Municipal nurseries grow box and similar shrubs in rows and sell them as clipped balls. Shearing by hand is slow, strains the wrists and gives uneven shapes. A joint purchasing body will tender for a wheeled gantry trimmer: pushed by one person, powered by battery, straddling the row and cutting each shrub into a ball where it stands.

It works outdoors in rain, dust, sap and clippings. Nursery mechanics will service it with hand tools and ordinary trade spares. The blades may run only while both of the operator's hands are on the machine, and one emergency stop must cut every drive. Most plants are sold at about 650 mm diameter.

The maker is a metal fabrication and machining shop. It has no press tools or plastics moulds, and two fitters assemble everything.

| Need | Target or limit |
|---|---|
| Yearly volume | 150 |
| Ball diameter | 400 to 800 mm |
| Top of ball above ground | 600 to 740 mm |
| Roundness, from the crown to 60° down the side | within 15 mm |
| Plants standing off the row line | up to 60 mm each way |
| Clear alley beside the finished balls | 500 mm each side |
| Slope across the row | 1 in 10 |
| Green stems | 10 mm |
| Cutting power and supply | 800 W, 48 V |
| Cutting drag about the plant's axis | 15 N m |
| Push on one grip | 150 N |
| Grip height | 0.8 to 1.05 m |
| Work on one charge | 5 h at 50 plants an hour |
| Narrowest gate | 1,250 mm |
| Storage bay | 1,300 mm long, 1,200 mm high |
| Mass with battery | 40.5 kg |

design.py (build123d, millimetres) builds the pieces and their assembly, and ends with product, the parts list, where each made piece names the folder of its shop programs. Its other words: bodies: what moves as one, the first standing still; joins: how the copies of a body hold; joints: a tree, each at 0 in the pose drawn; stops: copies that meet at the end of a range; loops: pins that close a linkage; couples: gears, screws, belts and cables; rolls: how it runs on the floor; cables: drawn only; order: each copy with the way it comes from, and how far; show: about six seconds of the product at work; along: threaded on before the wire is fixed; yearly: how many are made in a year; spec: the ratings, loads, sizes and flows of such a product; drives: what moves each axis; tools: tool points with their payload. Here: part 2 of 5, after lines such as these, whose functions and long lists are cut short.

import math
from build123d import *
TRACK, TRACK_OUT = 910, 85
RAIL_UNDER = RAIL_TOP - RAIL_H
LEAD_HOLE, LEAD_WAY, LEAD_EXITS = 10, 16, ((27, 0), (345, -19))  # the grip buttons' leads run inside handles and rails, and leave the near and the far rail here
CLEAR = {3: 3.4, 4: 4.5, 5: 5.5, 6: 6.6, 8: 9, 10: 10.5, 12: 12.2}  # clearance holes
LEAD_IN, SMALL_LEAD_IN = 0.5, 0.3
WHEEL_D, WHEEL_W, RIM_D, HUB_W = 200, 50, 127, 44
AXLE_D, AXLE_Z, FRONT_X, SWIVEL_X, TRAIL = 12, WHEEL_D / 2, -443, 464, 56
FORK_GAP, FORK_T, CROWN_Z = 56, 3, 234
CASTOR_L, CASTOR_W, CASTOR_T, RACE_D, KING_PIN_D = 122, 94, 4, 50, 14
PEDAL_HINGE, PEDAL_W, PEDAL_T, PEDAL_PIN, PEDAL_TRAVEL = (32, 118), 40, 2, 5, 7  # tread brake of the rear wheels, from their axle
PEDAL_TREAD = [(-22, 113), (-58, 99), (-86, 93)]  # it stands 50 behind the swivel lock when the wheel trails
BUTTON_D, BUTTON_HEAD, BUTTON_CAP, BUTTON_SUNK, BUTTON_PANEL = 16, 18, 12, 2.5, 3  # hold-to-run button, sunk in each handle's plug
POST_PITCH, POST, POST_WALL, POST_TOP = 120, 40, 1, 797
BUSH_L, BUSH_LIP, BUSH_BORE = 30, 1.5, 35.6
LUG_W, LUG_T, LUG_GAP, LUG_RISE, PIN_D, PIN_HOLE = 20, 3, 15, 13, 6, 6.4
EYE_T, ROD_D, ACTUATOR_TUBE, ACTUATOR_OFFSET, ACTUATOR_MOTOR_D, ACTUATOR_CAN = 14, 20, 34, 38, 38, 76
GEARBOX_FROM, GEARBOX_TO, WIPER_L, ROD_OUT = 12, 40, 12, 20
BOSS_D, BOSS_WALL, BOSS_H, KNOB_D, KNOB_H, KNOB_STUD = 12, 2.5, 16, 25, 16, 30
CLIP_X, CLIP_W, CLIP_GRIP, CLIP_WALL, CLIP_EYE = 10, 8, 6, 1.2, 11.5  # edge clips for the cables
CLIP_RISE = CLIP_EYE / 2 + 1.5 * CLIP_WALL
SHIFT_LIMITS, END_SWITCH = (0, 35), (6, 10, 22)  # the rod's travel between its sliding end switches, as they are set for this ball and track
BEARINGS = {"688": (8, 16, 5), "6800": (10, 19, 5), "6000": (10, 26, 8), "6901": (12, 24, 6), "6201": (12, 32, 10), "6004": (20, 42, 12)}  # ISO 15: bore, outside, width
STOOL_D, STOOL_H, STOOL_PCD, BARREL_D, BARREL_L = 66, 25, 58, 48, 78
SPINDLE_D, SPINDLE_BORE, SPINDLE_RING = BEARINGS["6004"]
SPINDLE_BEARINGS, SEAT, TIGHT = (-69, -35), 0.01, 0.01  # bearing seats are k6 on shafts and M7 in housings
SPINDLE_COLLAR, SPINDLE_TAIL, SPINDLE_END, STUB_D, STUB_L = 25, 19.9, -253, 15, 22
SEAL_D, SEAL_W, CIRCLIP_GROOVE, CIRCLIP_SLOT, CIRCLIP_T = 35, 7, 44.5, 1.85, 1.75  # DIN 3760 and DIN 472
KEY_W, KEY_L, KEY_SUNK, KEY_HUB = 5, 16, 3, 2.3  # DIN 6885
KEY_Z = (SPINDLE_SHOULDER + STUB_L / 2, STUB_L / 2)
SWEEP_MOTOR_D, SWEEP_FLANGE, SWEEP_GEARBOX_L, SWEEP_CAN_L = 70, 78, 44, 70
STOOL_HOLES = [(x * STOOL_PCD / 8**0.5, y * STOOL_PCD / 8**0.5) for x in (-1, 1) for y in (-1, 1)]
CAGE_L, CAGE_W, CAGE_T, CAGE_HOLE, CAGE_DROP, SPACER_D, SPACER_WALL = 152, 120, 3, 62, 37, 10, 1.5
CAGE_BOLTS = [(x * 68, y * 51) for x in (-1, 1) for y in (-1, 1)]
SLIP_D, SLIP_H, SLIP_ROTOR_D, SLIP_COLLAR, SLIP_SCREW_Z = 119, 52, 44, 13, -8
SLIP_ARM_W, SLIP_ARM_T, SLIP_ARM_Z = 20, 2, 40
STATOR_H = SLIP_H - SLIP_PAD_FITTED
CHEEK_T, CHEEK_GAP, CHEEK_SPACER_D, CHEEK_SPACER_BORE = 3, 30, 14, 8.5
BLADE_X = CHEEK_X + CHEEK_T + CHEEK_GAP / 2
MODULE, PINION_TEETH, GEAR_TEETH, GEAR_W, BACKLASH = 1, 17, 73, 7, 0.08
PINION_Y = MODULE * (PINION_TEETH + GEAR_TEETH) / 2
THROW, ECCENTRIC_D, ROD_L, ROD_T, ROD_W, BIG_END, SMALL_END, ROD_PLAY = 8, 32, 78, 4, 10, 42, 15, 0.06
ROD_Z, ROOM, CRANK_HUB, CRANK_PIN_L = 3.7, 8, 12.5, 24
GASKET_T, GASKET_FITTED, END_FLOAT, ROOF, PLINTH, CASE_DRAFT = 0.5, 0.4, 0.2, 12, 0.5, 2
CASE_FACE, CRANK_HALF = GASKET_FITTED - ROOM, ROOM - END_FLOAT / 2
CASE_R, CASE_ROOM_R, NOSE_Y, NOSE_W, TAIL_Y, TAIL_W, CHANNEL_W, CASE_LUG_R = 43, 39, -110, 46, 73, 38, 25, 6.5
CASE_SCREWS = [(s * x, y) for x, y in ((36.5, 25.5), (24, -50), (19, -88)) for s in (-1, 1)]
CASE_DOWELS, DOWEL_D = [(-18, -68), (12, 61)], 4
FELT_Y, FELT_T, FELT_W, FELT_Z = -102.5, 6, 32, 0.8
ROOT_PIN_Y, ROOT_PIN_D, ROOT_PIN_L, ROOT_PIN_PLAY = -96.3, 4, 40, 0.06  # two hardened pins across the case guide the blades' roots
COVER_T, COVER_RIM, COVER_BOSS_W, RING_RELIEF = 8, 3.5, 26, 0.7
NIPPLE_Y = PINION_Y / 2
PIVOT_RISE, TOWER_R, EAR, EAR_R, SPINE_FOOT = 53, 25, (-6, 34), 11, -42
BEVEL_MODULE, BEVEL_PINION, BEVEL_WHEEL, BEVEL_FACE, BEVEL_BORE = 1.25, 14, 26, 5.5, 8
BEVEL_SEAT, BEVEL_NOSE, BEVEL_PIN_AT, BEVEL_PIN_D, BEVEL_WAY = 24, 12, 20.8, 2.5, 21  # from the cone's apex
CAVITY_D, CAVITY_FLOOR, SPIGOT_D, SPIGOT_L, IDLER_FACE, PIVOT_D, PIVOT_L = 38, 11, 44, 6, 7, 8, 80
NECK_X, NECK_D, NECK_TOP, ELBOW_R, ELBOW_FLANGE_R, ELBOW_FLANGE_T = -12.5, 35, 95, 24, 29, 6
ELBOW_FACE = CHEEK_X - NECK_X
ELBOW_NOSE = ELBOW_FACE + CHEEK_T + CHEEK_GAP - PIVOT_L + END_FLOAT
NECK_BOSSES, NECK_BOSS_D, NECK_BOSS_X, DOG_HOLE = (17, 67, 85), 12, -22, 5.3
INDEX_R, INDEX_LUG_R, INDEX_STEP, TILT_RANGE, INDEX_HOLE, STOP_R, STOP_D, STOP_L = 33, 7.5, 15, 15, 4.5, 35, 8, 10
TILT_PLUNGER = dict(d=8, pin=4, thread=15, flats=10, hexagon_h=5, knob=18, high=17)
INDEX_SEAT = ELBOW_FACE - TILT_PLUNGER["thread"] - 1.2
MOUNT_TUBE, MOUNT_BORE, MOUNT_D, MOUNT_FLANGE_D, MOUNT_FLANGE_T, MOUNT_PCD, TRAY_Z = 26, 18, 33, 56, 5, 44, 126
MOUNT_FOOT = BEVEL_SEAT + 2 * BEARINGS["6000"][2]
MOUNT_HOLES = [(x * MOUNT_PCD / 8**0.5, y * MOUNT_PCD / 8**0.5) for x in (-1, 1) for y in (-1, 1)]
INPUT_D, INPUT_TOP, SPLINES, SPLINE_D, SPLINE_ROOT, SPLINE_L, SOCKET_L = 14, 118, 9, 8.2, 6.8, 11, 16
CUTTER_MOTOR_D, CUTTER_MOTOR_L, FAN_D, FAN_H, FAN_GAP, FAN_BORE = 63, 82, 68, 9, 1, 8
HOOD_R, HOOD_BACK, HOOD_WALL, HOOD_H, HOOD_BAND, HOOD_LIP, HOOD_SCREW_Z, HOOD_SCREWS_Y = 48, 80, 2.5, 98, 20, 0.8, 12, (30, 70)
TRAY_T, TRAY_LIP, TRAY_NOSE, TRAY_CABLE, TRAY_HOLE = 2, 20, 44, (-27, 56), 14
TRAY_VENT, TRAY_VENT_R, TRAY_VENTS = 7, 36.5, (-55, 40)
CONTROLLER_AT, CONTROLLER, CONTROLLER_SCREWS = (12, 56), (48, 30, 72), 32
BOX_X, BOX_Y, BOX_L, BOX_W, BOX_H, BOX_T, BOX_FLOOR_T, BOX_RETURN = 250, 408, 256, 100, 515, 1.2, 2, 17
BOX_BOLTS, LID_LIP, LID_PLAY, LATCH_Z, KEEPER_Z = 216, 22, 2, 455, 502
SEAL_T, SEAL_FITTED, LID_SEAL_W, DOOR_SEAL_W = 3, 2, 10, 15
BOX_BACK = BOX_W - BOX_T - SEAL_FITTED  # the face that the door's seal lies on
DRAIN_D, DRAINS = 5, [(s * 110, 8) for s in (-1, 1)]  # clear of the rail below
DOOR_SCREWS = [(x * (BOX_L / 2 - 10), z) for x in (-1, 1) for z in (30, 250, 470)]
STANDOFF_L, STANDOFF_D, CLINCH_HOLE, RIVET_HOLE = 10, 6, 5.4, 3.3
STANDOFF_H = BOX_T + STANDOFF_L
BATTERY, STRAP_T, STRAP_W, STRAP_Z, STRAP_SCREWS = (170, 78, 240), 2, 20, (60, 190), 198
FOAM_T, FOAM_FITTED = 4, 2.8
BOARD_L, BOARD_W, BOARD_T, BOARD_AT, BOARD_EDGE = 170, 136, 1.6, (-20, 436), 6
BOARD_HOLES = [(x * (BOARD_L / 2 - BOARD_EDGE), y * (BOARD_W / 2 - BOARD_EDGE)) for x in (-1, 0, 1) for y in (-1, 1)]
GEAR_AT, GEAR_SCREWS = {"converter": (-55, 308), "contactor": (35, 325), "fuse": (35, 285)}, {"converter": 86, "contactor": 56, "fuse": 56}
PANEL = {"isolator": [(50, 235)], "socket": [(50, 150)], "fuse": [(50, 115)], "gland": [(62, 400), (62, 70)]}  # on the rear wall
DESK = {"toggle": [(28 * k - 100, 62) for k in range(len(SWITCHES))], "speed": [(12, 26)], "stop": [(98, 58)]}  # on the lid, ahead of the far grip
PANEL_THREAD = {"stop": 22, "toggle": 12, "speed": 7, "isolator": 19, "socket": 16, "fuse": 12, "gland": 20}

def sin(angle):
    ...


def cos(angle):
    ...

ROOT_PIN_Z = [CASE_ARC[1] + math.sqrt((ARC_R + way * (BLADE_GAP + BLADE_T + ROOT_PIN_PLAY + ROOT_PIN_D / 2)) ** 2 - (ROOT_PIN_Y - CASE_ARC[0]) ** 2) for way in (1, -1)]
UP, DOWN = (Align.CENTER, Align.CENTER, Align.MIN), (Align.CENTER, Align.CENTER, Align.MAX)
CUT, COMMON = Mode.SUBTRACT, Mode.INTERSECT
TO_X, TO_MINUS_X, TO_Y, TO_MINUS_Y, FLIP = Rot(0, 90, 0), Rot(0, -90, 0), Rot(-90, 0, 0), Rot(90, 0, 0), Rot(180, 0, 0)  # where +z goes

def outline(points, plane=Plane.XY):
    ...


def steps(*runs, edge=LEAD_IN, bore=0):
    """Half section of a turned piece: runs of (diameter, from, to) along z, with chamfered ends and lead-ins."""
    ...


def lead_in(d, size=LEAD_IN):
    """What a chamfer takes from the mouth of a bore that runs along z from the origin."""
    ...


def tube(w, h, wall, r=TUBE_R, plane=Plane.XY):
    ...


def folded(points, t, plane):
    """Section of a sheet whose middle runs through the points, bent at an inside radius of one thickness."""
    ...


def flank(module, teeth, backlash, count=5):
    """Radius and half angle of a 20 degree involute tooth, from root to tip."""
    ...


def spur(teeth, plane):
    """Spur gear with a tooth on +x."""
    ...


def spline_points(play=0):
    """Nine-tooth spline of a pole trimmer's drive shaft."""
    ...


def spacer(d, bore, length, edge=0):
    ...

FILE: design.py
def make_crank_gear():
    with BuildPart() as gear:
        extrude(spur(GEAR_TEETH, Plane.XY), GEAR_W / 2, both=True)
        for way in (-1, 1):
            with Locations((way * THROW, 0, 0)):
                Cylinder(ECCENTRIC_D / 2, ROD_Z + ROD_T - 0.2, align=UP if way < 0 else DOWN)
        chamfer(gear.edges().group_by(Axis.Z)[0] + gear.edges().group_by(Axis.Z)[-1], SMALL_LEAD_IN)
        Cylinder(CRANK_HUB / 2, 2 * CRANK_HALF)
        Hole(BEARINGS["6800"][0] / 2 - SEAT)
        with Locations(Pos(0, 0, -CRANK_HALF), Pos(0, 0, CRANK_HALF) * FLIP):
            add(lead_in(BEARINGS["6800"][0], SMALL_LEAD_IN), mode=CUT)
    return gear.part


PINION_BEARING = PIVOT_RISE - BEVEL_SEAT - BEARINGS["6901"][2]
PINION_RUNS = [(8, -ROOM - 5, END_FLOAT - ROOM), (10.5, END_FLOAT - ROOM, -4), (14, 4, PINION_BEARING), (12 + SEAT, PINION_BEARING, PIVOT_RISE - BEVEL_SEAT), (BEVEL_BORE, PIVOT_RISE - BEVEL_SEAT, PIVOT_RISE - BEVEL_NOSE)]


def make_pinion_shaft():
    with BuildPart() as shaft:
        revolve(steps(*PINION_RUNS[:2], (14.2, -4, 4), *PINION_RUNS[2:], edge=0.3), Axis.Z)
        extrude(spur(PINION_TEETH, Plane.XY), 4, both=True)
        with Locations(Pos(0, 0, PIVOT_RISE - BEVEL_PIN_AT) * TO_X):
            Hole(BEVEL_PIN_D / 2)
    return shaft.part


def make_input_shaft():
    with BuildPart() as shaft:
        revolve(steps((BEVEL_BORE, BEVEL_NOSE, BEVEL_SEAT), (BEARINGS["6000"][0] + SEAT, BEVEL_SEAT, MOUNT_FOOT), (INPUT_D, MOUNT_FOOT, INPUT_TOP), edge=0.3), Axis.Z)
        with Locations((0, 0, INPUT_TOP)):
            Cylinder(SPLINE_ROOT / 2, SOCKET_L, align=DOWN, mode=CUT)
        extrude(outline(spline_points(), Plane.XY.offset(INPUT_TOP)), SPLINE_L, dir=(0, 0, -1), mode=CUT)
        with Locations(Pos(0, 0, BEVEL_PIN_AT) * TO_X):
            Hole(BEVEL_PIN_D / 2)
    return shaft.part


def make_idler_spacer():
    return spacer(10.5, PIVOT_D + 0.1, CAVITY_FLOOR + IDLER_FACE - 0.1, 0.2)


def case_plan(z):
    """Outline of gear case, gasket and cover."""
    with BuildSketch(Plane.XY.offset(z)) as plan:
        Circle(CASE_R)
        Rectangle(NOSE_W, -NOSE_Y, align=(Align.CENTER, Align.MAX))
        Rectangle(TAIL_W, TAIL_Y, align=(Align.CENTER, Align.MIN))
        with Locations(*CASE_SCREWS):
            Circle(CASE_LUG_R)
        ends = lambda v: v.Y < NOSE_Y + 1 or v.Y > TAIL_Y - 1
        fillet(plan.vertices().filter_by(ends), 5)
        fillet(plan.vertices().filter_by(lambda v: NOSE_Y + 6 < v.Y < TAIL_Y - 6 and min(abs(v.Y - y) for y in (0, *(p[1] for p in CASE_SCREWS))) > 0.01), 3.5)
    return plan.sketch


def case_room(z):
    """Room for crank gear, pinion, rods and blades."""
    with BuildSketch(Plane.XY.offset(z)) as room:
        Circle(CASE_ROOM_R)
        Rectangle(CHANNEL_W, 1 - NOSE_Y, align=(Align.CENTER, Align.MAX))
        with Locations((0, PINION_Y)):
            Circle(BEARINGS["6901"][1] / 2 + 2 * LEAD_IN)
    return room.sketch


def case_spine():
    """Side view of the rib that carries the ear and the pivot."""
    def tangent(centre, r, start, turn):
        way = math.degrees(math.atan2(centre[1] - start[1], centre[0] - start[0]) + turn * math.asin(r / math.dist(centre, start)))
        return way + 90 * turn

    on = lambda centre, r, a: (centre[0] + r * cos(a), centre[1] + r * sin(a))
    tower, front, rear = (PINION_Y, PIVOT_RISE), (SPINE_FOOT, ROOF - 1), (TAIL_Y - 1.5, ROOF - 1)
    rise, ridge, fall = tangent(EAR, EAR_R, front, 1), tangent(tower, TOWER_R - EAR_R, EAR, 1), tangent(tower, TOWER_R, rear, -1)
    with BuildSketch(Plane.YZ) as side:
        with BuildLine():
            ear, crown = CenterArc(EAR, EAR_R, rise, ridge - rise), CenterArc(tower, TOWER_R, ridge, fall - ridge)
            Line(on(EAR, EAR_R, ridge), crown @ 0)
            Polyline(crown @ 1, rear, front, ear @ 0)
        make_face()
    return side.sketch


def case_body():
    """The gear case as cast, from its joint face."""
    face, crown = CASE_FACE, PIVOT_RISE + TOWER_R + 1
    half = [(CHEEK_GAP / 2 + 2.6, ROOF - 2), (CHEEK_GAP / 2 + 1.3, crown)]
    with BuildPart() as rib:
        extrude(case_spine(), CHEEK_GAP, both=True)
        extrude(outline(half + [(-x, z) for x, z in half[::-1]], Plane.XZ), 2 * TAIL_Y, both=True, mode=COMMON)
        with BuildSketch(Plane.XY.offset(ROOF - 2)):
            RectangleRounded(TAIL_W - 1.8, 2 * TAIL_Y - 1.8, 4.5)
        extrude(amount=crown, taper=1, mode=COMMON)
    with BuildPart() as body:
        extrude(case_plan(face), ROOF - face, taper=CASE_DRAFT)
        fillet(body.edges().group_by(Axis.Z)[-1], 2)
        add(rib.part)
        with BuildSketch(Plane.XZ) as foot:
            with Locations((0, ROOF + 1)):
                Rectangle(2 * half[0][0] + 5.8, 4)
            with Locations((0, ROOF + 3)), GridLocations(2 * half[0][0] + 5.8, 0, 2, 1):
                Circle(3, mode=CUT)
        extrude(foot.sketch, 34, both=True)  # fillet at the rib's foot
    return body.part


def make_gear_case():  # the nipple in the cover greases the crank's room, the one on the elbow the bevel gears
    face = CASE_FACE
    with BuildPart() as case:
        add(case_body())
        with Locations((0, 0, ROOF + PLINTH)), GridLocations(2 * CHEEK_GAP, 0, 2, 1):
            Box(CHEEK_GAP, 3 * TAIL_Y, 2 * PIVOT_RISE, align=UP, mode=CUT)
        extrude(case_room(face), ROOM - face, mode=CUT)
        with BuildSketch(Plane.XY.offset(face)), Locations((0, FELT_Y)):
            SlotCenterToCenter(FELT_W, FELT_T)
        extrude(amount=ROOM + 2 * FELT_Z - face, mode=CUT)
        bores = [((0, 0), BEARINGS["6800"][1] - TIGHT, ROOM + BEARINGS["6800"][2]), ((0, 0), 15, ROOM + BEARINGS["6800"][2] + RING_RELIEF)]
        bores += [((0, PINION_Y), BEARINGS["6901"][1] - TIGHT, PIVOT_RISE - BEVEL_SEAT), ((0, PINION_Y), BEVEL_WAY, PIVOT_RISE - 8)]
        bores += [(p, 4, face + 12) for p in CASE_SCREWS] + [(p, DOWEL_D - 0.02, face + 7) for p in CASE_DOWELS]
        for at, d, top in bores:
            with Locations((*at, face)):
                Cylinder(d / 2, top - face, align=UP, mode=CUT)
        with Locations(Pos(-CHEEK_GAP / 2, PINION_Y, PIVOT_RISE) * TO_X):
            Cylinder(SPIGOT_D / 2, SPIGOT_L - CHEEK_T + 0.3, align=UP, mode=CUT)
            Cylinder(CAVITY_D / 2, CHEEK_GAP / 2 + CAVITY_FLOOR, align=UP, mode=CUT)
            Cylinder(PIVOT_D / 2 + 0.01, CHEEK_GAP, align=UP, mode=CUT)
        with Locations(Pos(0, *EAR) * TO_X):
            Cylinder(4.1, CHEEK_GAP, mode=CUT)
        with Locations(*[Pos(0, ROOT_PIN_Y, z) * TO_X for z in ROOT_PIN_Z]):
            Cylinder(ROOT_PIN_D / 2 - 0.01, 2 * NOSE_W, mode=CUT)
        mouths = [(Pos(0, 0, ROOM), BEARINGS["6800"][1]), (Pos(0, PINION_Y, ROOM), BEARINGS["6901"][1]), *[(Pos(*p, face), DOWEL_D) for p in CASE_DOWELS]]
        mouths += [(Pos(x, PINION_Y, PIVOT_RISE) * TO_X, d) for x, d in ((-CHEEK_GAP / 2, SPIGOT_D), (CAVITY_FLOOR, PIVOT_D))]
        for place, d in mouths:
            add(place * lead_in(d), mode=CUT)
    return case.part


def case_holes(play):
    with BuildSketch() as holes:
        with Locations(*CASE_SCREWS):
            Circle(CLEAR[4] / 2)
        with Locations(*CASE_DOWELS):
            Circle((DOWEL_D + play) / 2)
    return holes.sketch


def make_case_gasket():  # drawn free
    with BuildPart() as gasket:
        extrude(case_plan(0), GASKET_T)
        extrude(case_room(0), GASKET_T, mode=CUT)
        with BuildSketch(), Locations((0, FELT_Y)):
            SlotCenterToCenter(FELT_W, FELT_T)
        extrude(amount=GASKET_T, mode=CUT)
        extrude(case_holes(0.2), GASKET_T, mode=CUT)
    return gasket.part


def cover_boss():
    with BuildSketch() as boss, Locations((0, PINION_Y / 2)):
        SlotCenterToCenter(PINION_Y, COVER_BOSS_W, rotation=90)
    return boss.sketch


def make_case_cover():
    with BuildPart() as cover:
        extrude(case_plan(0), -COVER_RIM)
        extrude(cover_boss(), -COVER_T)
        extrude(case_holes(0.02), -COVER_T, mode=CUT)
        for y, size in ((0, "6800"), (PINION_Y, "688")):
            _, d, w = BEARINGS[size]
            with Locations((0, y, 0)):
                Cylinder((d - TIGHT) / 2, w, align=DOWN, mode=CUT)
                Cylinder(d / 2 - 2, w + RING_RELIEF, align=DOWN, mode=CUT)
            add(Pos(0, y, 0) * FLIP * lead_in(d), mode=CUT)
        with Locations(*[Pos(*p, 0) * FLIP for p in CASE_DOWELS]):
            add(lead_in(DOWEL_D), mode=CUT)
        with Locations((0, NIPPLE_Y, 0)):
            Hole(3)
    return cover.part


def make_felt_seal():  # drawn free; the blades squeeze two of them where they leave the case
    with BuildPart() as felt:
        with BuildSketch():
            Rectangle(FELT_W, ROOM + FELT_Z, align=(Align.CENTER, Align.MIN))
        extrude(amount=FELT_T)
    return felt.part


def elbow_body(stock=0):
    """The cast elbow; stock stands on the faces that are machined."""
    face, back, nose, draft = ELBOW_FACE + stock, ELBOW_FACE - ELBOW_FLANGE_T, ELBOW_NOSE - stock, 0.02 * (stock > 0)
    with BuildPart() as body:
        with BuildSketch(Plane.XZ):
            with BuildLine():
                dome = ThreePointArc((ELBOW_NOSE + 2, 10), (-16, 19.5), (-7, ELBOW_R))
                r = SPIGOT_D / 2 - 0.03 + stock
                tip = [(face + SPIGOT_L, r)] if stock else [(face + SPIGOT_L - LEAD_IN, r), (face + SPIGOT_L, r - LEAD_IN)]
                spigot = [(face, ELBOW_FLANGE_R), (face, r), *tip, (face + SPIGOT_L, 0)]
                barrel = Line(dome @ 1, (back - 4, ELBOW_R))
                flare = RadiusArc(barrel @ 1, (back, ELBOW_FLANGE_R), -5)
                Polyline(flare @ 1, *spigot, (nose - 0.2 * stock, 0), (nose, 9), dome @ 0)
            make_face()
        revolve(axis=Axis.X)
        neck = [(0, 8), (NECK_D / 2, 8), (NECK_D / 2, NECK_TOP + stock), (0, NECK_TOP + stock)]
        revolve(outline(neck, Plane.XZ), Axis.Z)
        with BuildSketch(Plane.YZ.offset(INDEX_SEAT - stock), mode=Mode.PRIVATE) as ear, Locations((0, -INDEX_R + 6)):
            SlotCenterToCenter(12, 2 * INDEX_LUG_R, rotation=90)
        ends = [(INDEX_SEAT - stock + draft * NECK_D, -NECK_D), (INDEX_SEAT - stock, 0), (INDEX_SEAT - stock + draft * NECK_D, NECK_D), (face, NECK_D), (face, -NECK_D)]
        add(extrude(ear.sketch, face - INDEX_SEAT + stock, mode=Mode.PRIVATE) & extrude(outline(ends), 2 * INDEX_R, both=True, mode=Mode.PRIVATE))
        with Locations(*[Pos(0, 0, z) * TO_MINUS_X for z in NECK_BOSSES]):
            Cylinder(NECK_BOSS_D / 2, stock - NECK_BOSS_X, align=UP)
    return body.part


def make_elbow():
    with BuildPart() as elbow:
        add(elbow_body())
        with Locations(Pos(-CAVITY_FLOOR, 0, 0) * TO_X):
            Cylinder(CAVITY_D / 2, 2 * ELBOW_FACE, align=UP, mode=CUT)
            Cylinder(PIVOT_D / 2 + 0.01, 2 * ELBOW_FACE, mode=CUT)
        for d, z in ((BEVEL_WAY, 8), (MOUNT_TUBE, BEVEL_SEAT)):
            with Locations((0, 0, z)):
                Cylinder(d / 2, NECK_TOP, align=UP, mode=CUT)
        add([Pos(0, 0, NECK_TOP) * FLIP * lead_in(MOUNT_TUBE), Pos(ELBOW_NOSE, 0, 0) * TO_X * lead_in(PIVOT_D)], mode=CUT)
        with Locations(Pos(INDEX_SEAT, 0, -INDEX_R) * TO_X):
            Cylinder(TILT_PLUNGER["d"] / 2, ELBOW_FACE - INDEX_SEAT, align=UP, mode=CUT)
        for z, d in zip(NECK_BOSSES, (6, 5, 5)):
            with Locations(Pos(0, 0, z) * TO_MINUS_X):
                Cylinder(d / 2, -NECK_BOSS_X, align=UP, mode=CUT)
    return elbow.part


def make_motor_mount():  # its 26 mm tube is that of a pole trimmer
    with BuildPart() as mount:
        shoulder, flange = NECK_TOP + 0.3, TRAY_Z - MOUNT_FLANGE_T
        revolve(steps((MOUNT_TUBE - 0.04, MOUNT_FOOT, shoulder), (MOUNT_D, shoulder, flange), (MOUNT_FLANGE_D, flange, TRAY_Z), bore=MOUNT_BORE), Axis.Z)
        with Locations(*[(*p, TRAY_Z) for p in MOUNT_HOLES]):
            Cylinder(CLEAR[4] / 2, MOUNT_FLANGE_T, align=DOWN, mode=CUT)
        with Locations(Pos(0, 0, NECK_BOSSES[1]) * TO_MINUS_X):  # the lower neck screw keys it, the upper one clamps it
            Cylinder(DOG_HOLE / 2, MOUNT_TUBE, align=UP, mode=CUT)
    return mount.part


TRAY_HALF = HOOD_R - HOOD_WALL - 0.1
HOOD_SCREWS = [Pos(0, -TRAY_NOSE, HOOD_SCREW_Z) * TO_MINUS_Y, *[Pos(s * TRAY_HALF, y, HOOD_SCREW_Z) * Rot(0, 90 * s, 0) for s in (-1, 1) for y in HOOD_SCREWS_Y]]
CONTROLLER_HOLES = [(CONTROLLER_AT[0] + s * CONTROLLER_SCREWS / 2, CONTROLLER_AT[1]) for s in (-1, 1)]


def make_motor_tray():
    half, back, t = TRAY_HALF - TRAY_T / 2, HOOD_BACK - HOOD_WALL - 1.5, TRAY_T
    with BuildPart() as tray:
        with BuildSketch():
            Circle(TRAY_HALF - 1)
            Rectangle(2 * TRAY_HALF, back, align=(Align.CENTER, Align.MIN))
            with Locations((0, 2 * t - TRAY_NOSE)):
                Rectangle(2 * TRAY_HALF - 4 * t, 2 * back, align=(Align.CENTER, Align.MIN), mode=COMMON)
        extrude(amount=t)
        extrude(folded([(-half, TRAY_LIP), (-half, t / 2), (half, t / 2), (half, TRAY_LIP)], t, Plane.XZ.offset(-back)), back - 22, dir=(0, -1, 0))
        extrude(folded([(t / 2 - TRAY_NOSE, TRAY_LIP), (t / 2 - TRAY_NOSE, t / 2), (0, t / 2)], t, Plane.YZ), 9, both=True)
        for at, d in [((0, 0), MOUNT_BORE + 0.2), (TRAY_CABLE, TRAY_HOLE), *[(p, CLEAR[4]) for p in MOUNT_HOLES + CONTROLLER_HOLES]]:
            with Locations(at):
                Cylinder(d / 2, t, align=UP, mode=CUT)
        with BuildSketch():  # the fan's air, and rain that came in with it, leave here
            with BuildLine(mode=Mode.PRIVATE) as vent:
                CenterArc((0, 0), TRAY_VENT_R, TRAY_VENTS[0], TRAY_VENTS[1] - TRAY_VENTS[0])
            SlotArc(vent.wire(), TRAY_VENT)
            mirror(about=Plane.YZ)
        extrude(amount=t, mode=CUT)
        with Locations(*HOOD_SCREWS):
            Cylinder(CLINCH_HOLE / 2, t, align=DOWN, mode=CUT)
    return tray.part


def hood_plan(inset, z):
    with BuildSketch(Plane.XY.offset(z)) as plan:
        Circle(HOOD_R - inset)
        Rectangle(2 * (HOOD_R - inset), HOOD_BACK - inset, align=(Align.CENTER, Align.MIN))
        fillet(plan.vertices().group_by(Axis.Y)[-1], 3.5 - inset)
    return plan.sketch


def make_motor_cover():
    with BuildPart() as cover:
        extrude(hood_plan(0, 0), HOOD_H)
        chamfer(cover.edges().group_by(Axis.Z)[-1], 1.5)
        extrude(hood_plan(-HOOD_LIP, 0), HOOD_BAND)
        chamfer(cover.edges().filter_by(lambda e: abs(e.center().Z - HOOD_BAND) < 0.01).filter_by(lambda e: e.distance_to(hood_plan(0, HOOD_BAND)) > 0.5), 0.75)
        extrude(hood_plan(HOOD_WALL, 0), HOOD_H - HOOD_WALL, mode=CUT)
        with Locations((0, -TRAY_NOSE - 0.1, 0)):
            Box(20, 2, HOOD_H - 2, align=(Align.CENTER, Align.MAX, Align.MIN))  # flat for the tray's front tab
        with BuildSketch(Plane.XY.offset(HOOD_H)):
            for ring, count in ((14, 6), (25, 10), (36, 14)):
                with PolarLocations(ring, count):
                    SlotOverall(10, 5, rotation=90)
        extrude(amount=-HOOD_WALL, mode=CUT)
        with Locations(*HOOD_SCREWS):
            Cylinder(CLEAR[4] / 2, 12, mode=CUT)
    return cover.part


# Electrical box
def on_wall(x, z):
    """A place on the inner wall of the box, looking into it."""
    return Pos(x, 0, z) * TO_Y


def on_panel(y, z):
    """A place on the outside of the rear wall."""
    return Pos(BOX_L / 2, y, z) * TO_X


def on_lid(x, y):
    """A place on the lid, with its x across the box."""
    return Pos(x, y, BOX_H + BOX_T) * Rot(0, 0, 90)


def on_end(s, z, proud=0):
    """A place on the front (-1) or rear (1) wall, with its x pointing up."""
    return Location(Plane((s * (BOX_L / 2 + proud), BOX_W / 2, z), (0, 0, 1), (s, 0, 0)))


GEAR_STANDOFFS = [(s * STRAP_SCREWS / 2, z) for z in STRAP_Z for s in (-1, 1)] + [(x + s * GEAR_SCREWS[k] / 2, z) for k, (x, z) in GEAR_AT.items() for s in (-1, 1)]
BOARD_STANDOFFS = [(BOARD_AT[0] + x, BOARD_AT[1] + y) for x, y in BOARD_HOLES]
LATCH_RIVETS, KEEPER_RIVETS = [Pos(x, 0, 0) for x in (-14, -6)], [Pos(0, y, 0) for y in (-9, 9)]
BOX_HOLES = [(s * BOX_BOLTS / 2, TRACK / 2 - BOX_Y) for s in (-1, 1)]
BOX_LEAD = (LEAD_EXITS[1][0] - BOX_X, TRACK / 2 + LEAD_EXITS[1][1] - BOX_Y)
DOOR_Z = (0.5, BOX_H - SEAL_FITTED)


def make_box_wall():
    x, near, far = (BOX_L - BOX_T) / 2, BOX_T / 2, BOX_BACK - BOX_T / 2
    half = [(BOX_L / 2 - BOX_RETURN, far), (x, far), (x, near)]
    with BuildPart() as box:
        extrude(folded(half + [(-a, b) for a, b in half[::-1]], BOX_T, Plane.XY.offset(BOX_FLOOR_T)), BOX_H - SEAL_FITTED - BOX_FLOOR_T, dir=(0, 0, 1))
        holes = [(on_panel(*p), PANEL_THREAD[k] + 0.3) for k, places in PANEL.items() for p in places]
        holes += [(Pos(0, far, 0) * on_wall(*p), CLINCH_HOLE) for p in DOOR_SCREWS] + [(on_end(s, LATCH_Z) * p, RIVET_HOLE) for s in (-1, 1) for p in LATCH_RIVETS]
        for place, d in holes:
            with Locations(place):
                Cylinder(d / 2, 3 * BOX_T, mode=CUT)
    return box.part


def make_box_floor():
    with BuildPart() as floor:
        with BuildSketch():
            with Locations((0, BOX_BACK / 2)):
                RectangleRounded(BOX_L, BOX_BACK, 2 * BOX_T)
            for places, d in ((BOX_HOLES, CLEAR[8]), ([BOX_LEAD], LEAD_WAY), (DRAINS, DRAIN_D)):
                with Locations(*places):
                    Circle(d / 2, mode=CUT)
        extrude(amount=BOX_FLOOR_T)
    return floor.part


def door_plan():
    with BuildSketch() as plan:
        with Locations((0, DOOR_Z[0])):
            RectangleRounded(BOX_L - 4, DOOR_Z[1] - DOOR_Z[0], 1, align=(Align.CENTER, Align.MIN))
        with Locations(*DOOR_SCREWS):
            Circle(CLEAR[4] / 2, mode=CUT)
    return plan.sketch


def make_box_door():  # its top tucks under the lid's lip; the box sheds its 25 W through its walls
    with BuildPart() as door:
        extrude(door_plan(), BOX_T)
    return door.part


def make_door_seal():  # drawn free; it lies on the walls' returns and the floor's edge
    with BuildPart() as seal:
        with BuildSketch():
            add(door_plan())
            with Locations((0, DOOR_Z[0] + DOOR_SEAL_W / 2)):
                RectangleRounded(BOX_L - 4 - 2 * DOOR_SEAL_W, 2 * BOX_H, 3, align=(Align.CENTER, Align.MIN), mode=CUT)
            with Locations((0, BOX_H - SEAL_T)):
                Rectangle(BOX_L, SEAL_T, align=(Align.CENTER, Align.MIN), mode=CUT)
        extrude(amount=SEAL_T)
    return seal.part


def make_lid_seal():  # drawn free; the latches draw it onto the rim of walls and door
    with BuildPart() as seal:
        with BuildSketch():
            RectangleRounded(BOX_L + 1.6, BOX_W + 1.6, 1)
            RectangleRounded(BOX_L - 2 * LID_SEAL_W, BOX_W - 2 * LID_SEAL_W, 3, mode=CUT)
        extrude(amount=SEAL_T)
    return seal.part


def make_box_lid():
    x, y, t = BOX_L / 2 + LID_PLAY + BOX_T / 2, BOX_W / 2 + LID_PLAY + BOX_T / 2, BOX_T
    with BuildPart() as lid:
        extrude(folded([(-x, -LID_LIP), (-x, t / 2), (x, t / 2), (x, -LID_LIP)], t, Plane.XZ), y - 1.5 * t, both=True)
        extrude(folded([(-y, -LID_LIP), (-y, t / 2), (y, t / 2), (y, -LID_LIP)], t, Plane.YZ), x - 1.5 * t, both=True)
        with BuildSketch(), GridLocations(2 * x - 3 * t, 2 * y - 3 * t, 2, 2):
            Rectangle(4 * t, 4 * t)  # corner reliefs; they drain outside the seal
        extrude(amount=2 * t, both=True, mode=CUT)
        with Locations(*[Pos(0, -BOX_W / 2, -BOX_H) * on_end(s, KEEPER_Z, LID_PLAY) * p for s in (-1, 1) for p in KEEPER_RIVETS]):
            Cylinder(RIVET_HOLE / 2, 4 * t, mode=CUT)
        for kind, places in DESK.items():
            with Locations(*[(u, v - BOX_W / 2, 0) for u, v in places]):
                Hole(PANEL_THREAD[kind] / 2 + 0.15)
    return lid.part


def make_battery_strap():
    x, foot, top = (BATTERY[0] + STRAP_T) / 2 + 0.5, STANDOFF_H + STRAP_T / 2, BOX_T + BATTERY[1] + FOAM_FITTED + STRAP_T / 2
    half = [(STRAP_SCREWS / 2 + 6, foot), (x, foot), (x, top)]
    with BuildPart() as strap:
        extrude(folded(half + [(-a, b) for a, b in half[::-1]], STRAP_T, Plane.XZ), STRAP_W / 2, both=True)
        with GridLocations(STRAP_SCREWS, 0, 2, 1):
            Hole(CLEAR[4] / 2)
    return strap.part


def make_strap_pad():  # drawn free; it presses the battery to the wall
    with BuildPart() as pad:
        with BuildSketch():
            RectangleRounded(BATTERY[0] - 20, STRAP_W - 4, 3)
        extrude(amount=FOAM_T)
    return pad.part


def make_relay_board():
    with BuildPart() as board:
        with BuildSketch():
            Rectangle(BOARD_L, BOARD_W)
            with Locations(*BOARD_HOLES):
                Circle(2.15, mode=CUT)
        extrude(amount=BOARD_T)
    return board.part


# Standard parts
PITCH = {3: 0.5, 4: 0.7, 5: 0.8, 6: 1, 8: 1.25, 10: 1.5, 12: 1.75}
FLATS = {4: 7, 5: 8, 6: 10, 8: 13, 10: 16, 12: 18}
HEX_HEAD = {5: 3.5, 6: 4, 8: 5.3, 10: 6.4, 12: 7.5}
LOCK_NUT = {5: (4.7, 6.2), 6: (5.2, 7), 8: (6.8, 9.2), 10: (8.4, 11.4), 12: (10.8, 14.4)}
WASHER = {4: (4.3, 9, 0.8), 5: (5.3, 10, 1), 6: (6.4, 12, 1.6), 8: (8.4, 16, 1.6), 10: (10.5, 20, 2), 12: (13, 24, 2.5)}
LARGE_WASHER = {4: (4.3, 12, 1), 5: (5.3, 15, 1), 8: (8.4, 24, 2)}


def hexagon(flats, height, z=0):
    with BuildPart() as prism:
        with BuildSketch(Plane.XY.offset(z)):
            RegularPolygon(flats / 2, 6, major_radius=False)
        extrude(amount=height)
        revolve(outline([(0, z), (0.6 * flats, z), (0.6 * flats, z + height - 0.07 * flats), (0.48 * flats, z + height), (0, z + height)], Plane.XZ), Axis.Z, mode=COMMON)
    return prism.part


def shank(d, length):
    tip = min(0.6, 0.12 * d)
    return outline([(0, 0), (d / 2, 0), (d / 2, tip - length), (d / 2 - tip, -length), (0, -length)], Plane.XZ)


def make_hex_bolt(d, length):  # ISO 4017
    with BuildPart() as bolt:
        add(hexagon(FLATS[d], HEX_HEAD[d]))
        revolve(shank(d, length), Axis.Z)
    return bolt.part


def socket_screw(d, length, head, key):
    """A screw with the head's half section and a hexagon socket."""
    top = max(z for _, z in head)
    with BuildPart() as screw:
        revolve(outline([(0, min(z for _, z in head)), *head, (0, top)], Plane.XZ), Axis.Z)
        revolve(shank(d, length), Axis.Z)
        with BuildSketch(Plane.XY.offset(top)):
            RegularPolygon(key / 2, 6, major_radius=False)
        extrude(amount=-0.4 * d, mode=CUT)
    return screw.part


def make_cap_screw(d, length):  # ISO 4762
    r = {4: 3.5, 5: 4.25, 6: 5}[d]
    return socket_screw(d, length, [(r, 0), (r, 0.9 * d), (r - 0.1 * d, d)], d - 1)


def make_button_screw(d, length):  # ISO 7380
    return socket_screw(d, length, [(0.95 * d, 0), (0.95 * d, 0.08 * d), (0.75 * d, 0.35 * d), (0.4 * d, 0.55 * d)], d / 2 + 0.5)


def make_countersunk_screw(d, length):  # ISO 10642
    return socket_screw(d, length, [(d / 2, -0.62 * d), (1.12 * d, 0)], d / 2 + 0.5)


def make_set_screw(d, length):  # ISO 4026
    return socket_screw(d, length, [(d / 2, -1), (d / 2, 0)], d / 2)


def make_carriage_bolt():  # DIN 603 M8 x 50
    with BuildPart() as bolt:
        with BuildSketch(Plane.XZ):
            with BuildLine():
                dome = RadiusArc((0, 4.5), (10, 0), 13.4)
                Polyline(dome @ 1, (3.6, 0), (3.6, -28), (4, -28), (4, -49.3), (3.3, -50), (0, -50), dome @ 0)
            make_face()
        revolve(axis=Axis.Z)
        Box(8, 8, 5, align=DOWN)
    return bolt.part


def make_clamping_lever():  # tapped M8, 63 long; lifted, the lever turns to a free place
    with BuildPart() as lever:
        for x, z, w, h in ((0, 18, 11.5, 9), (19, 22.5, 10, 8), (41, 31, 12, 8), (63, 35.3, 12.5, 7.4)):
            with BuildSketch(Plane((x, 0, z), (0, 1, 0), (1, 0, 0))):
                Ellipse(w / 2, h / 2)
        loft()
        revolve(steps((13.5, 0, 4.5), (18.5, 4.5, 26), edge=1), Axis.Z)
        Cylinder(4, 13, align=UP, mode=CUT)
    return lever.part

def make_lock_nut(d):  # ISO 7040
    body, top = LOCK_NUT[d]
    with BuildPart() as nut:
        add(hexagon(FLATS[d], body))
        with Locations((0, 0, body)):
            Cone(0.47 * FLATS[d], 0.4 * FLATS[d], top - body, align=UP)
        Hole(d / 2)
    return nut.part


def make_washer(bore, d, t):
    return spacer(d, bore, t)


def make_dowel(d, length):  # ISO 2338
    with BuildPart() as dowel:
        revolve(steps((d, 0, length), edge=0.3), Axis.Z)
    return dowel.part


def make_spring_pin(d, length):  # ISO 8752
    with BuildPart() as pin:
        Cylinder(d / 2, length)
        Hole(0.3 * d)
    return pin.part


def make_rivet(grip):  # 3 mm, as set
    with BuildPart() as rivet:
        revolve(steps((4.8, -grip - 1.5, -grip), (3, -grip, 0), (5.2, 0, 1.5)), Axis.Z)
    return rivet.part


def make_weld_stud(length):  # ISO 13918 PT, M8
    with BuildPart() as part:
        revolve(steps((9, 0, 1), (7.2, 1, 2), (8, 2, length), edge=0.3), Axis.Z)
    return part.part


def make_tapped_stud():  # ISO 13918 IT, M4
    with BuildPart() as part:
        revolve(steps((STANDOFF_D + 1.5, 0, 1), (STANDOFF_D, 1, STANDOFF_L), edge=0), Axis.Z)
        with Locations((0, 0, STANDOFF_L)):
            Cylinder(2, 8, align=DOWN, mode=CUT)
    return part.part


def make_clinch_nut():  # M4
    with BuildPart() as nut:
        revolve(steps((CLINCH_HOLE, -0.9, 0), (7.9, 0, 2), edge=0, bore=4), Axis.Z)
    return nut.part


def make_ring(size, outer):
    """A ring of a sealed ball bearing; the seals go with the outer one."""
    bore, d, w = BEARINGS[size]
    race = 0.32 * (d - bore)
    with BuildPart() as ring:
        if outer:
            revolve(steps((d, 0, w), edge=0, bore=bore + race + 0.1), Axis.Z)
            with Locations((0, 0, 0), (0, 0, w)):
                Cylinder((d - race) / 2, 0.6, mode=CUT)
        else:
            revolve(steps((bore + race, 0, w), edge=0, bore=bore), Axis.Z)
    return ring.part


def make_circlip():  # DIN 472 42 x 1.75
    with BuildPart() as ring:
        with BuildSketch():
            Circle(CIRCLIP_GROOVE / 2)
            with Locations((0, -0.8)):
                Circle(CIRCLIP_GROOVE / 2 - 3.3, mode=CUT)
            with Locations((-6, -18.4), (6, -18.4)):
                Circle(2.8)
                Circle(1.25, mode=CUT)
            Rectangle(7.1, CIRCLIP_GROOVE, align=(Align.CENTER, Align.MAX), mode=CUT)
        extrude(amount=CIRCLIP_T)
    return ring.part


def make_shaft_seal():  # DIN 3760 A 20 x 35 x 7
    r, lip = SEAL_D / 2, SPINDLE_D / 2
    with BuildPart() as seal:
        revolve(outline([(r, 0), (r, SEAL_W), (r - 2, SEAL_W), (r - 2, 2), (lip + 2.5, 2), (lip + 2.5, 6), (lip + 1, 6), (lip, 4.8), (lip + 1, 0)], Plane.XZ), Axis.Z)
    return seal.part


def make_key():  # DIN 6885 A
    with BuildPart() as key:
        with BuildSketch():
            SlotOverall(KEY_L, KEY_W)
        extrude(amount=KEY_W)
    return key.part


PIN_GRIP = LUG_GAP + 2 * LUG_T + 1


def make_clevis_pin(grip):  # grooved for a DIN 6799 clip
    with BuildPart() as pin:
        revolve(steps((PIN_D, -grip - 3, -grip - 0.75), (5, -grip - 0.75, -grip), (PIN_D, -grip, 0), (10, 0, 2), edge=0), Axis.Z)
    return pin.part


def make_e_clip():  # DIN 6799 5
    with BuildPart() as clip:
        with BuildSketch():
            Circle(5.5)
            Circle(2.5, mode=CUT)
            Rectangle(6, 4.2, align=(Align.MIN, Align.CENTER), mode=CUT)
        extrude(amount=0.7)
    return clip.part


def make_pivot_screw():  # shoulder screw 8 x 80, M6
    with BuildPart() as screw:
        revolve(steps((6, -PIVOT_L - 11, -PIVOT_L), (PIVOT_D - 0.02, -PIVOT_L, 0), (13, 0, 5.5), edge=0.3), Axis.Z)
        with BuildSketch(Plane.XY.offset(5.5)):
            RegularPolygon(2, 6, major_radius=False)
        extrude(amount=-3.3, mode=CUT)
    return screw.part


def make_grease_nipple():  # DIN 71412 A, M6
    with BuildPart() as nipple:
        add(hexagon(7, 3))
        revolve(shank(6, 5.5), Axis.Z)
        revolve(outline([(0, 3), (2.4, 3), (2.4, 6), (3.25, 7.5), (2, 10), (0, 10)], Plane.XZ), Axis.Z)
    return nipple.part


def make_grommet(hole, bore, t):
    with BuildPart() as grommet:
        revolve(steps((hole + 2.5, -1.5, 0), (hole, 0, t), (hole + 5, t, t + 2), bore=bore), Axis.Z)
    return grommet.part


def make_edge_clip(t):
    """Cable clip that is pushed onto the edge of a sheet; the edge lies along x, and the cable passes along y."""
    with BuildPart() as clip:
        with BuildSketch(Plane.XZ):
            with Locations((0, CLIP_WALL)):
                Rectangle(CLIP_W, CLIP_GRIP + CLIP_WALL, align=(Align.CENTER, Align.MAX))
            with Locations((0, CLIP_RISE)):
                Circle(CLIP_EYE / 2 + CLIP_WALL)
                Circle(CLIP_EYE / 2, mode=CUT)
        extrude(amount=t / 2 + CLIP_WALL, both=True)
        Box(CLIP_W, t, CLIP_GRIP, align=DOWN, mode=CUT)
    return clip.part


def make_star_knob():  # DIN 6336
    with BuildPart() as knob:
        with BuildSketch(Plane.XY.offset(KNOB_H / 2)) as star:
            Circle(KNOB_D / 2)
            with PolarLocations(KNOB_D * 0.56, 7):
                Circle(KNOB_D * 0.15, mode=CUT)
            fillet(star.vertices(), 1.5)
        extrude(amount=KNOB_H / 2)
        with Locations((0, 0, KNOB_H - KNOB_D * 0.9)):
            Sphere(KNOB_D * 0.9, mode=COMMON)
        Cylinder(BOSS_D / 2, KNOB_H / 2, align=UP)
        revolve(shank(6, KNOB_STUD), Axis.Z)
    return knob.part


def make_plunger_body(d, pin, thread, flats, hexagon_h, **_):
    with BuildPart() as body:
        add(hexagon(flats, hexagon_h))
        revolve(shank(d, thread), Axis.Z)
        Hole(pin / 2 + 0.03)
    return body.part


def make_plunger_pin(pin, thread, hexagon_h, knob, high, **_):
    low, r = hexagon_h + 0.3, knob / 2
    with BuildPart() as plunger:
        with BuildSketch(Plane.XZ):
            with BuildLine():
                neck = RadiusArc((0.55 * r, low), (r, low + 0.72 * high), 0.8 * high)
                crown = ThreePointArc(neck @ 1, (0.7 * r, low + 0.93 * high), (0, low + high))
                Polyline(crown @ 1, (0, -thread - pin), (pin / 2 - 0.4, -thread - pin), (pin / 2, 0.4 - thread - pin), (pin / 2, low), neck @ 0)
            make_face()
        revolve(axis=Axis.Z)
    return plunger.part


# Wheels and castors
def make_tyre():
    r, w, rim = WHEEL_D / 2, WHEEL_W / 2, RIM_D / 2
    with BuildPart() as tyre:
        with BuildSketch(Plane.XZ) as section:
            with BuildLine():
                half = [(rim, HUB_W / 2), (rim + 5, w - 1), (rim + 11, w - 1), (rim + 12, w), (r - 12, w), (r - 2, w - 4)]
                Polyline(*[(a, -b) for a, b in half[::-1]], *half)
                ThreePointArc(half[-1], (r, 0), (half[-1][0], -half[-1][1]))
            make_face()
            fillet(section.vertices().group_by(Axis.X)[-1], 4)
            with Locations((r, 0)), GridLocations(0, 8.5, 1, 4):
                Rectangle(6, 2.5, mode=CUT)  # grooves of the tread
        revolve(axis=Axis.Z)
    return tyre.part


def make_hub():
    rim, w, seat, ring = RIM_D / 2, HUB_W / 2, BEARINGS["6201"][1] - 0.08, BEARINGS["6201"][2]
    half = [(rim, w), (rim - 4, w + 1), (rim - 9, w - 1), (rim - 13, 10), (rim - 20, 5), (30, 5), (22, 12), (20, w), (seat / 2, w), (seat / 2, w - ring), (13, w - ring)]
    with BuildPart() as hub:
        with BuildSketch(Plane.XZ) as section:
            with BuildLine():
                Polyline(*half, *[(a, -b) for a, b in half[::-1]], close=True)
            make_face()
            fillet(section.vertices().filter_by(lambda v: 21 < v.X < rim - 1), 5)
        revolve(axis=Axis.Z)
    return hub.part


def make_castor_plate(swivel):
    with BuildPart() as plate:
        with BuildSketch():
            RectangleRounded(CASTOR_L, CASTOR_W, 12)
            with GridLocations(CASTOR_L - 30, CASTOR_W - 19, 2, 2):
                SlotOverall(16, 9, mode=CUT)
        extrude(amount=-CASTOR_T)
        if swivel:
            crown = CROWN_Z - RAIL_UNDER
            revolve(steps((22, crown - FORK_T - 4, crown - FORK_T - 0.1), (KING_PIN_D, crown - FORK_T - 0.1, crown + 3.6), (RACE_D, crown + 3.6, -CASTOR_T), edge=0), Axis.Z)
    return plate.part


def fork(top, side):
    """Pressed fork with its axle at the origin, cut to a side view."""
    half = (FORK_GAP + FORK_T) / 2
    with BuildPart() as part:
        extrude(folded([(-half, -40), (-half, top - FORK_T / 2), (half, top - FORK_T / 2), (half, -40)], FORK_T, Plane.YZ), WHEEL_D, both=True)
        extrude(side, FORK_GAP, both=True, mode=COMMON)
        with Locations(TO_Y):
            Hole(CLEAR[12] / 2)
    return part.part


def make_fixed_fork():
    top = RAIL_UNDER - CASTOR_T - AXLE_Z
    with BuildSketch(Plane.XZ) as side:
        Circle(24)
        Rectangle(48, top + 1, align=(Align.CENTER, Align.MIN))
    with BuildPart() as part:
        add(fork(top, side.sketch))
        with BuildSketch(*[Plane.XZ.offset(s * (FORK_GAP + FORK_T) / 2) for s in (-1, 1)]), Locations((0, top - 40)):
            SlotOverall(64, 26, rotation=90)
        extrude(amount=FORK_T / 2 + 1, both=True)  # pressed bead
    return part.part


def make_swivel_fork():
    top = CROWN_Z - AXLE_Z
    with BuildSketch(Plane.XZ) as side:
        with BuildLine():
            FilletPolyline((TRAIL + 32, top + 8), (TRAIL + 30, top - 34), (24, -18), (-12, -18), (-24, 8), (TRAIL - 32, top - 30), (TRAIL - 32, top + 8), radius=6, close=True)
        make_face()
    with BuildPart() as part:
        add(fork(top, side.sketch))
        with Locations((TRAIL, 0, top)):
            Cylinder(RACE_D / 2, 3.5, align=UP)
            Cylinder(KING_PIN_D / 2 + 0.05, 20, mode=CUT)
        with Locations(Pos(PEDAL_HINGE[0], 0, PEDAL_HINGE[1]) * TO_Y):
            Hole(PEDAL_PIN / 2 + 0.05)
    return part.part


def make_brake_pedal():  # off; trodden down, its shoe presses 1.5 into the tyre and its catch holds it there
    x, z = PEDAL_HINGE
    with BuildPart() as pedal:
        extrude(folded([(x, z), (x - 16, z - 1), (-2, WHEEL_D / 2 + 2.8), *PEDAL_TREAD], PEDAL_T, Plane.XZ), PEDAL_W / 2, both=True)
        with Locations(Pos(x, 0, z) * TO_Y):
            Cylinder(4, FORK_GAP - 0.6)
            Cylinder(PEDAL_PIN / 2, FORK_GAP + 2 * FORK_T)
    return pedal.part


def make_grip_button():
    with BuildPart() as body:
        revolve(steps((BUTTON_D - 2, -26, -15), (BUTTON_D, -15, 0), (BUTTON_HEAD, 0, 2)), Axis.Z)
        with Locations((0, 0, -26)), GridLocations(8, 0, 2, 1):
            Box(0.5, 2.8, 7, align=DOWN)
        with Locations((0, 0, -0.5)):
            Cylinder(BUTTON_CAP / 2, 3, align=UP, mode=CUT)
    return body.part


def make_grip_button_cap():
    with BuildPart() as cap:
        revolve(steps((BUTTON_CAP, -0.5, 2.3), edge=0.25), Axis.Z)
    return cap.part


def make_grip_button_nut():
    with BuildPart() as nut:
        add(hexagon(BUTTON_HEAD, 3))
        Hole(BUTTON_D / 2)
    return nut.part


def make_post_bush():
    with BuildPart() as bush:
        extrude(tube(POST, POST, (POST - BUSH_BORE) / 2, r=3.5), BUSH_LIP)
        inside = POST - 2 * POST_WALL + 0.08
        extrude(tube(inside, inside, (inside - BUSH_BORE) / 2, r=2.3), BUSH_L, dir=(0, 0, -1))
    return bush.part


# Linear actuators: rear pin on x at the origin, rod along z, motor toward -y
def make_actuator_housing(closed):
    with BuildPart() as housing:
        with BuildSketch(Plane.XY.offset(GEARBOX_FROM)), Locations((0, -ACTUATOR_OFFSET / 2)):
            RectangleRounded(ACTUATOR_MOTOR_D + 3, ACTUATOR_OFFSET + ACTUATOR_MOTOR_D + 3, 13)
        extrude(amount=GEARBOX_TO - GEARBOX_FROM)
        fillet(housing.edges().group_by(Axis.Z)[0], 3)
        with BuildSketch(Plane.XY.offset(GEARBOX_TO - 8)), Locations((0, -ACTUATOR_OFFSET / 2)):
            RectangleRounded(ACTUATOR_MOTOR_D + 5, ACTUATOR_OFFSET + ACTUATOR_MOTOR_D + 5, 14)
            RectangleRounded(ACTUATOR_MOTOR_D + 2, ACTUATOR_OFFSET + ACTUATOR_MOTOR_D + 2, 12.5, mode=CUT)
        extrude(amount=0.8, mode=CUT)  # seam of the gearbox
        with BuildSketch(Plane.XY.offset(GEARBOX_TO)):
            RectangleRounded(ACTUATOR_TUBE, ACTUATOR_TUBE, 9)
            Circle(ROD_D / 2 + 0.1, mode=CUT)
        extrude(amount=closed - ROD_OUT - WIPER_L - GEARBOX_TO)
        with Locations((0, -ACTUATOR_OFFSET, GEARBOX_TO)):
            Cylinder(ACTUATOR_MOTOR_D / 2, ACTUATOR_CAN - 2, align=UP)
            Cylinder(ACTUATOR_MOTOR_D / 2 - 2, ACTUATOR_CAN, align=UP)
            Cylinder(6, ACTUATOR_CAN + 3, align=UP)
        with BuildSketch(Plane.YZ):
            Circle(9)
            Rectangle(18, GEARBOX_FROM, align=(Align.CENTER, Align.MIN))
            Circle(PIN_HOLE / 2, mode=CUT)
        extrude(amount=EYE_T / 2, both=True)
    return housing.part


def make_actuator_cap():
    with BuildPart() as cap:
        with BuildSketch():
            RectangleRounded(ACTUATOR_TUBE + 2, ACTUATOR_TUBE + 2, 10)
            Circle(ROD_D / 2 + 0.1, mode=CUT)
        extrude(amount=WIPER_L)
    return cap.part


def make_end_switch():  # it slides along the actuator's tube, and senses a magnet on the screw's nut
    with BuildPart() as switch:
        Box(*END_SWITCH, align=(Align.MAX, Align.CENTER, Align.CENTER))
        fillet(switch.edges().group_by(Axis.X)[0], 1)
    return switch.part


def make_actuator_rod(closed):
    with BuildPart() as rod:
        revolve(steps((ROD_D, GEARBOX_TO + 2, closed + 9), edge=1.5), Axis.Z)
        with Locations((0, 0, closed - ROD_OUT + 1)), GridLocations(EYE_T + ROD_D, 0, 2, 1):
            Box(ROD_D, ROD_D, 2 * ROD_OUT, align=UP, mode=CUT)
        with Locations(Pos(0, 0, closed) * TO_X):
            Hole(PIN_HOLE / 2)
    return rod.part


# Sweep gearmotor, from its mounting face
def make_sweep_gearbox():
    with BuildPart() as gearbox:
        revolve(steps((SPINDLE_BORE - 0.06, -2, 0), (66, 0, 30), (SWEEP_MOTOR_D, 30, SWEEP_GEARBOX_L), edge=0), Axis.Z)
        with BuildSketch(Plane.XY, Plane.XY.offset(28)):
            RectangleRounded(SWEEP_FLANGE, SWEEP_FLANGE, 6)
        extrude(amount=8)
        with GridLocations(SWEEP_FLANGE - 13, SWEEP_FLANGE - 13, 2, 2):
            add(hexagon(8, 4.5, 23.5))
            with Locations((0, 0, 20)):
                Cylinder(2.5, 16, align=UP)
            with Locations((0, 0, 36)):
                Cylinder(4.25, 5, align=UP)
        with Locations(*STOOL_HOLES):
            Cylinder(2, 12, align=UP, mode=CUT)
        Cylinder(STUB_D / 2 + 0.05, 40, mode=CUT)
    return gearbox.part


def make_sweep_can():
    with BuildPart() as can:
        Cylinder(SWEEP_MOTOR_D / 2, SWEEP_CAN_L, align=UP)
    return can.part


def make_sweep_bell():
    with BuildPart() as bell:
        revolve(steps((SWEEP_MOTOR_D + 3, 0, 6), (SWEEP_MOTOR_D + 1, 6, 35), (20, 35, 38), (25, 38, 44), edge=1.5), Axis.Z)
        revolve(steps((18, -42, 42), edge=2).moved(Pos(0, 0, 23) * TO_Y), Axis((0, 0, 23), (0, 1, 0)))  # brush caps
        with Locations(Pos(0, 0, 20) * Rot(0, 0, -35) * TO_MINUS_X):
            Cylinder(6, 40, align=UP)  # cable outlet
    return bell.part


def make_sweep_shaft():
    with BuildPart() as shaft:
        revolve(steps((STUB_D, -STOOL_H, 19.9)), Axis.Z)
        with BuildSketch(Plane.YZ.offset(STUB_D / 2 - KEY_SUNK)), Locations((0, KEY_Z[1] - STOOL_H)):
            SlotOverall(KEY_L, KEY_W, rotation=90)
        extrude(amount=KEY_W, mode=CUT)
    return shaft.part


def make_slip_stator():
    with BuildPart() as stator:
        revolve(steps((SLIP_D, 0, STATOR_H), edge=1, bore=SLIP_ROTOR_D + 0.2), Axis.Z)
        post = Vector(CAGE_BOLTS[-1])
        with BuildSketch(Plane((0, 0, SLIP_ARM_Z), post, (0, 0, 1))):  # its torque arm forks round a spacer of the cage
            with Locations((SLIP_D / 2 - 2, 0)):
                RectangleRounded(post.length - SLIP_D / 2 + 8, SLIP_ARM_W, 2, align=(Align.MIN, Align.CENTER))
            with Locations((post.length + 4, 0)):
                SlotCenterToCenter(12, SPACER_D + 0.5, mode=CUT)
        extrude(amount=SLIP_ARM_T)
    return stator.part


def make_slip_rotor():
    with BuildPart() as rotor:
        revolve(steps((SLIP_ROTOR_D, -SLIP_COLLAR, STATOR_H - 1), bore=SPINDLE_D), Axis.Z)
        with Locations(Pos(0, 0, SLIP_SCREW_Z) * TO_Y):
            Hole(2.5)
    return rotor.part


# Bevel gears: the cone's apex at the origin, a tooth on +x
def bevel_gear(teeth, mate, back):
    """Straight bevel gear; back continues its half section behind the teeth."""
    cone = math.degrees(math.atan2(teeth, mate))
    reach, virtual = BEVEL_MODULE * math.hypot(teeth, mate) / 2, teeth / cos(cone)
    pitch, small = BEVEL_MODULE * virtual / 2, 1 - BEVEL_FACE / reach
    spot = lambda along, out: (along * sin(cone) + out * cos(cone), along * cos(cone) - out * sin(cone))
    side = [(r * cos(a) - pitch, r * sin(a)) for r, a in flank(BEVEL_MODULE, virtual, 0.15, 4)]
    side = [(side[0][0] - 0.6, side[0][1]), *side]
    toe, heel = (spot(k * reach, -1.25 * BEVEL_MODULE * k) for k in (small, 1))
    inside = spot(small * reach, -2.2 * BEVEL_MODULE * small)
    with BuildPart() as gear:
        revolve(outline([(0, inside[1]), inside, toe, heel, *back, (0, back[-1][1])], Plane.XZ), Axis.Z)
        ends = []
        for k in (small + 0.002, 0.998):
            x, z = spot(k * reach, 0)
            plane = Plane((x, 0, z), (cos(cone), 0, -sin(cone)), (sin(cone), 0, cos(cone)))
            ends.append(outline([(k * a, -k * b) for a, b in side] + [(k * a, k * b) for a, b in side[::-1]], plane))
        with BuildPart(mode=Mode.PRIVATE) as tooth:
            loft(ends, ruled=True)
        with PolarLocations(0, teeth):
            add(tooth.part)
    return gear.part


def make_bevel_pinion():
    with BuildPart() as pinion:
        add(bevel_gear(BEVEL_PINION, BEVEL_WHEEL, [(7, 17.7), (7, BEVEL_SEAT)]))
        Hole(BEVEL_BORE / 2)
        with Locations(Pos(0, 0, BEVEL_PIN_AT) * TO_X):
            Hole(BEVEL_PIN_D / 2)
    return pinion.part


APEXES = BLADE_X - NECK_X


def make_bevel_wheel():  # two wheels back to back
    _, seat, ring = BEARINGS["688"]
    with BuildPart() as wheel:
        add(bevel_gear(BEVEL_WHEEL, BEVEL_PINION, [(14.5, 12), (11, 13), (11, APEXES / 2)]))
        with Locations((0, 0, IDLER_FACE + ring)):
            Cylinder((seat - TIGHT) / 2, 2 * ring, align=DOWN, mode=CUT)
        Hole(6.5)
        mirror(about=Plane.XY.offset(APEXES / 2))
    return wheel.part


def make_cutter_motor():
    with BuildPart() as motor:
        revolve(steps((MOUNT_BORE - 0.04, -5, 0), (CUTTER_MOTOR_D, 0, CUTTER_MOTOR_L), edge=1), Axis.Z)
        with Locations((0, 0, 12)), PolarLocations(CUTTER_MOTOR_D / 2, 16):
            Box(4, 4, CUTTER_MOTOR_L - 24, align=UP, mode=CUT)  # cooling ribs
        with Locations(*MOUNT_HOLES):
            Cylinder(2, 8, align=UP, mode=CUT)
        revolve(steps((10.1, -5, 12), (34.6, 12, CUTTER_MOTOR_L - 12), (FAN_BORE + 0.1, CUTTER_MOTOR_L - 12, CUTTER_MOTOR_L), edge=0), Axis.Z, mode=CUT)
    return motor.part


def make_cutter_rotor():
    socket = INPUT_TOP - TRAY_Z - TRAY_T
    with BuildPart() as rotor:
        revolve(steps((10, socket, 12.1), (34, 12.1, CUTTER_MOTOR_L - 12.1), (FAN_BORE, CUTTER_MOTOR_L - 12.1, CUTTER_MOTOR_L + FAN_GAP + FAN_H), edge=0), Axis.Z)
        extrude(outline(spline_points(0.1), Plane.XY.offset(socket)), SPLINE_L - 1, dir=(0, 0, -1))
    return rotor.part


def make_cutter_fan():  # it draws air in through the cover's top and drives it down the motor's ribs
    with BuildPart() as fan:
        Cylinder(FAN_D / 2 - 6, 1.5, align=UP)
        Cylinder(FAN_BORE, FAN_H, align=UP)
        with PolarLocations(FAN_D / 2, 11):
            Box(FAN_D / 4, 1.5, FAN_H, align=(Align.MAX, Align.CENTER, Align.MIN))
        Hole(FAN_BORE / 2)
    return fan.part


def make_cutter_controller():
    with BuildPart() as controller:
        Box(*CONTROLLER, align=UP)
        with Locations((0, CONTROLLER[1] / 2, 8)), GridLocations(6, 0, 7, 1):
            Box(3, 8, CONTROLLER[2], align=UP, mode=CUT)
        with GridLocations(CONTROLLER_SCREWS, 0, 2, 1):
            Cylinder(2, 8, align=UP, mode=CUT)
    return controller.part


def make_plug(socket, w, h):
    """Half of a keyed, latching cable connector, along z."""
    with BuildPart() as half:
        if socket:
            Box(w + 4, h + 4, 30, align=DOWN)
            fillet(half.edges().filter_by(Axis.Z), 2)
            with Locations((0, h / 2 + 2, -8)):
                Box(8, 4, 5)
            Box(w, h, 12, align=DOWN, mode=CUT)
        else:
            Box(w + 2, h + 2, 18, align=UP)
            fillet(half.edges().filter_by(Axis.Z), 2)
            Box(w, h, 12, align=DOWN)
    return half.part


# Units in the electrical box
def make_battery():
    with BuildPart() as battery:
        Box(*BATTERY, align=(Align.CENTER, Align.MIN, Align.MIN))
        fillet(battery.edges(), 5)
        with Locations((50, 40, BATTERY[2])):
            Box(26, 14, 12, align=UP)  # keyed power plug
    return battery.part


def switchgear(kind, size):
    """A unit on a flange with two screws."""
    with BuildPart() as unit:
        Box(*size, align=UP)
        fillet(unit.edges().filter_by(Axis.Z), 4)
        with BuildSketch():
            SlotCenterToCenter(GEAR_SCREWS[kind], 14)
            with GridLocations(GEAR_SCREWS[kind], 0, 2, 1):
                Circle(CLEAR[4] / 2, mode=CUT)
        extrude(amount=2)
        with Locations((0, 0, size[2])):
            if kind == "converter":
                with GridLocations(8, 0, 8, 1):
                    Box(4, size[1], 16, mode=CUT)
            else:
                with GridLocations(22, 0, 2, 1):
                    Cylinder(2.5, 9, align=UP)  # terminal studs
    return unit.part


def make_converter():
    return switchgear("converter", (74, 74, 32))


def make_contactor():
    return switchgear("contactor", (42, 42, 50))


def make_fuse_holder():
    return switchgear("fuse", (42, 22, 22))


def make_socket_cap():
    with BuildPart() as cap:
        Cylinder(11, 6.5, align=UP)
        fillet(cap.edges().group_by(Axis.Z)[-1], 1)
        Cylinder(9.2, 4.5, align=UP, mode=CUT)  # drawn free
    return cap.part


def make_panel_nut(kind):
    d = PANEL_THREAD[kind]
    with BuildPart() as nut:
        add(hexagon(d + (3 if d < 15 else 5), 3))
        Hole(d / 2)
    return nut.part


def make_front_fitting(kind, collar, high, deep, bore=0):
    """A unit that enters the panel from outside, with its nut behind."""
    with BuildPart() as body:
        revolve(steps((PANEL_THREAD[kind] - 3, -deep, -10), (PANEL_THREAD[kind], -10, 0), (collar, 0, high), bore=bore), Axis.Z)
    return body.part


def make_stop_head():
    with BuildPart() as head:
        revolve(steps((17.9, 2, 20), (40, 20, 39), edge=0), Axis.Z)
        fillet(head.edges().group_by(Axis.Z)[-1], 9)
    return head.part


def make_stop_body():
    with BuildPart() as body:
        add(make_front_fitting("stop", 29.5, 11, 47))
        with Locations((0, 0, -3)):
            Cylinder(9, 14, align=UP, mode=CUT)
    return body.part


def make_isolator():
    with BuildPart() as switch:
        add(make_front_fitting("isolator", 25, 6, 36))
        with Locations((0, 0, 6)):
            Box(22, 5, 18, align=UP)
    return switch.part


def make_toggle_switch():
    with BuildPart() as switch:
        with Locations((0, 0, -BOX_T)):
            Box(29, 19, 20, align=DOWN)
        revolve(outline([(0, -BOX_T), (6, -BOX_T), (6, 10), (2, 10), (3, 25), (2, 27.5), (0, 28)], Plane.XZ), Axis.Z)
        with Locations((0, 0, -BOX_T - 20)), GridLocations(9.5, 10.5, 3, 2):
            Box(0.8, 6.3, 8, align=DOWN)
    return switch.part
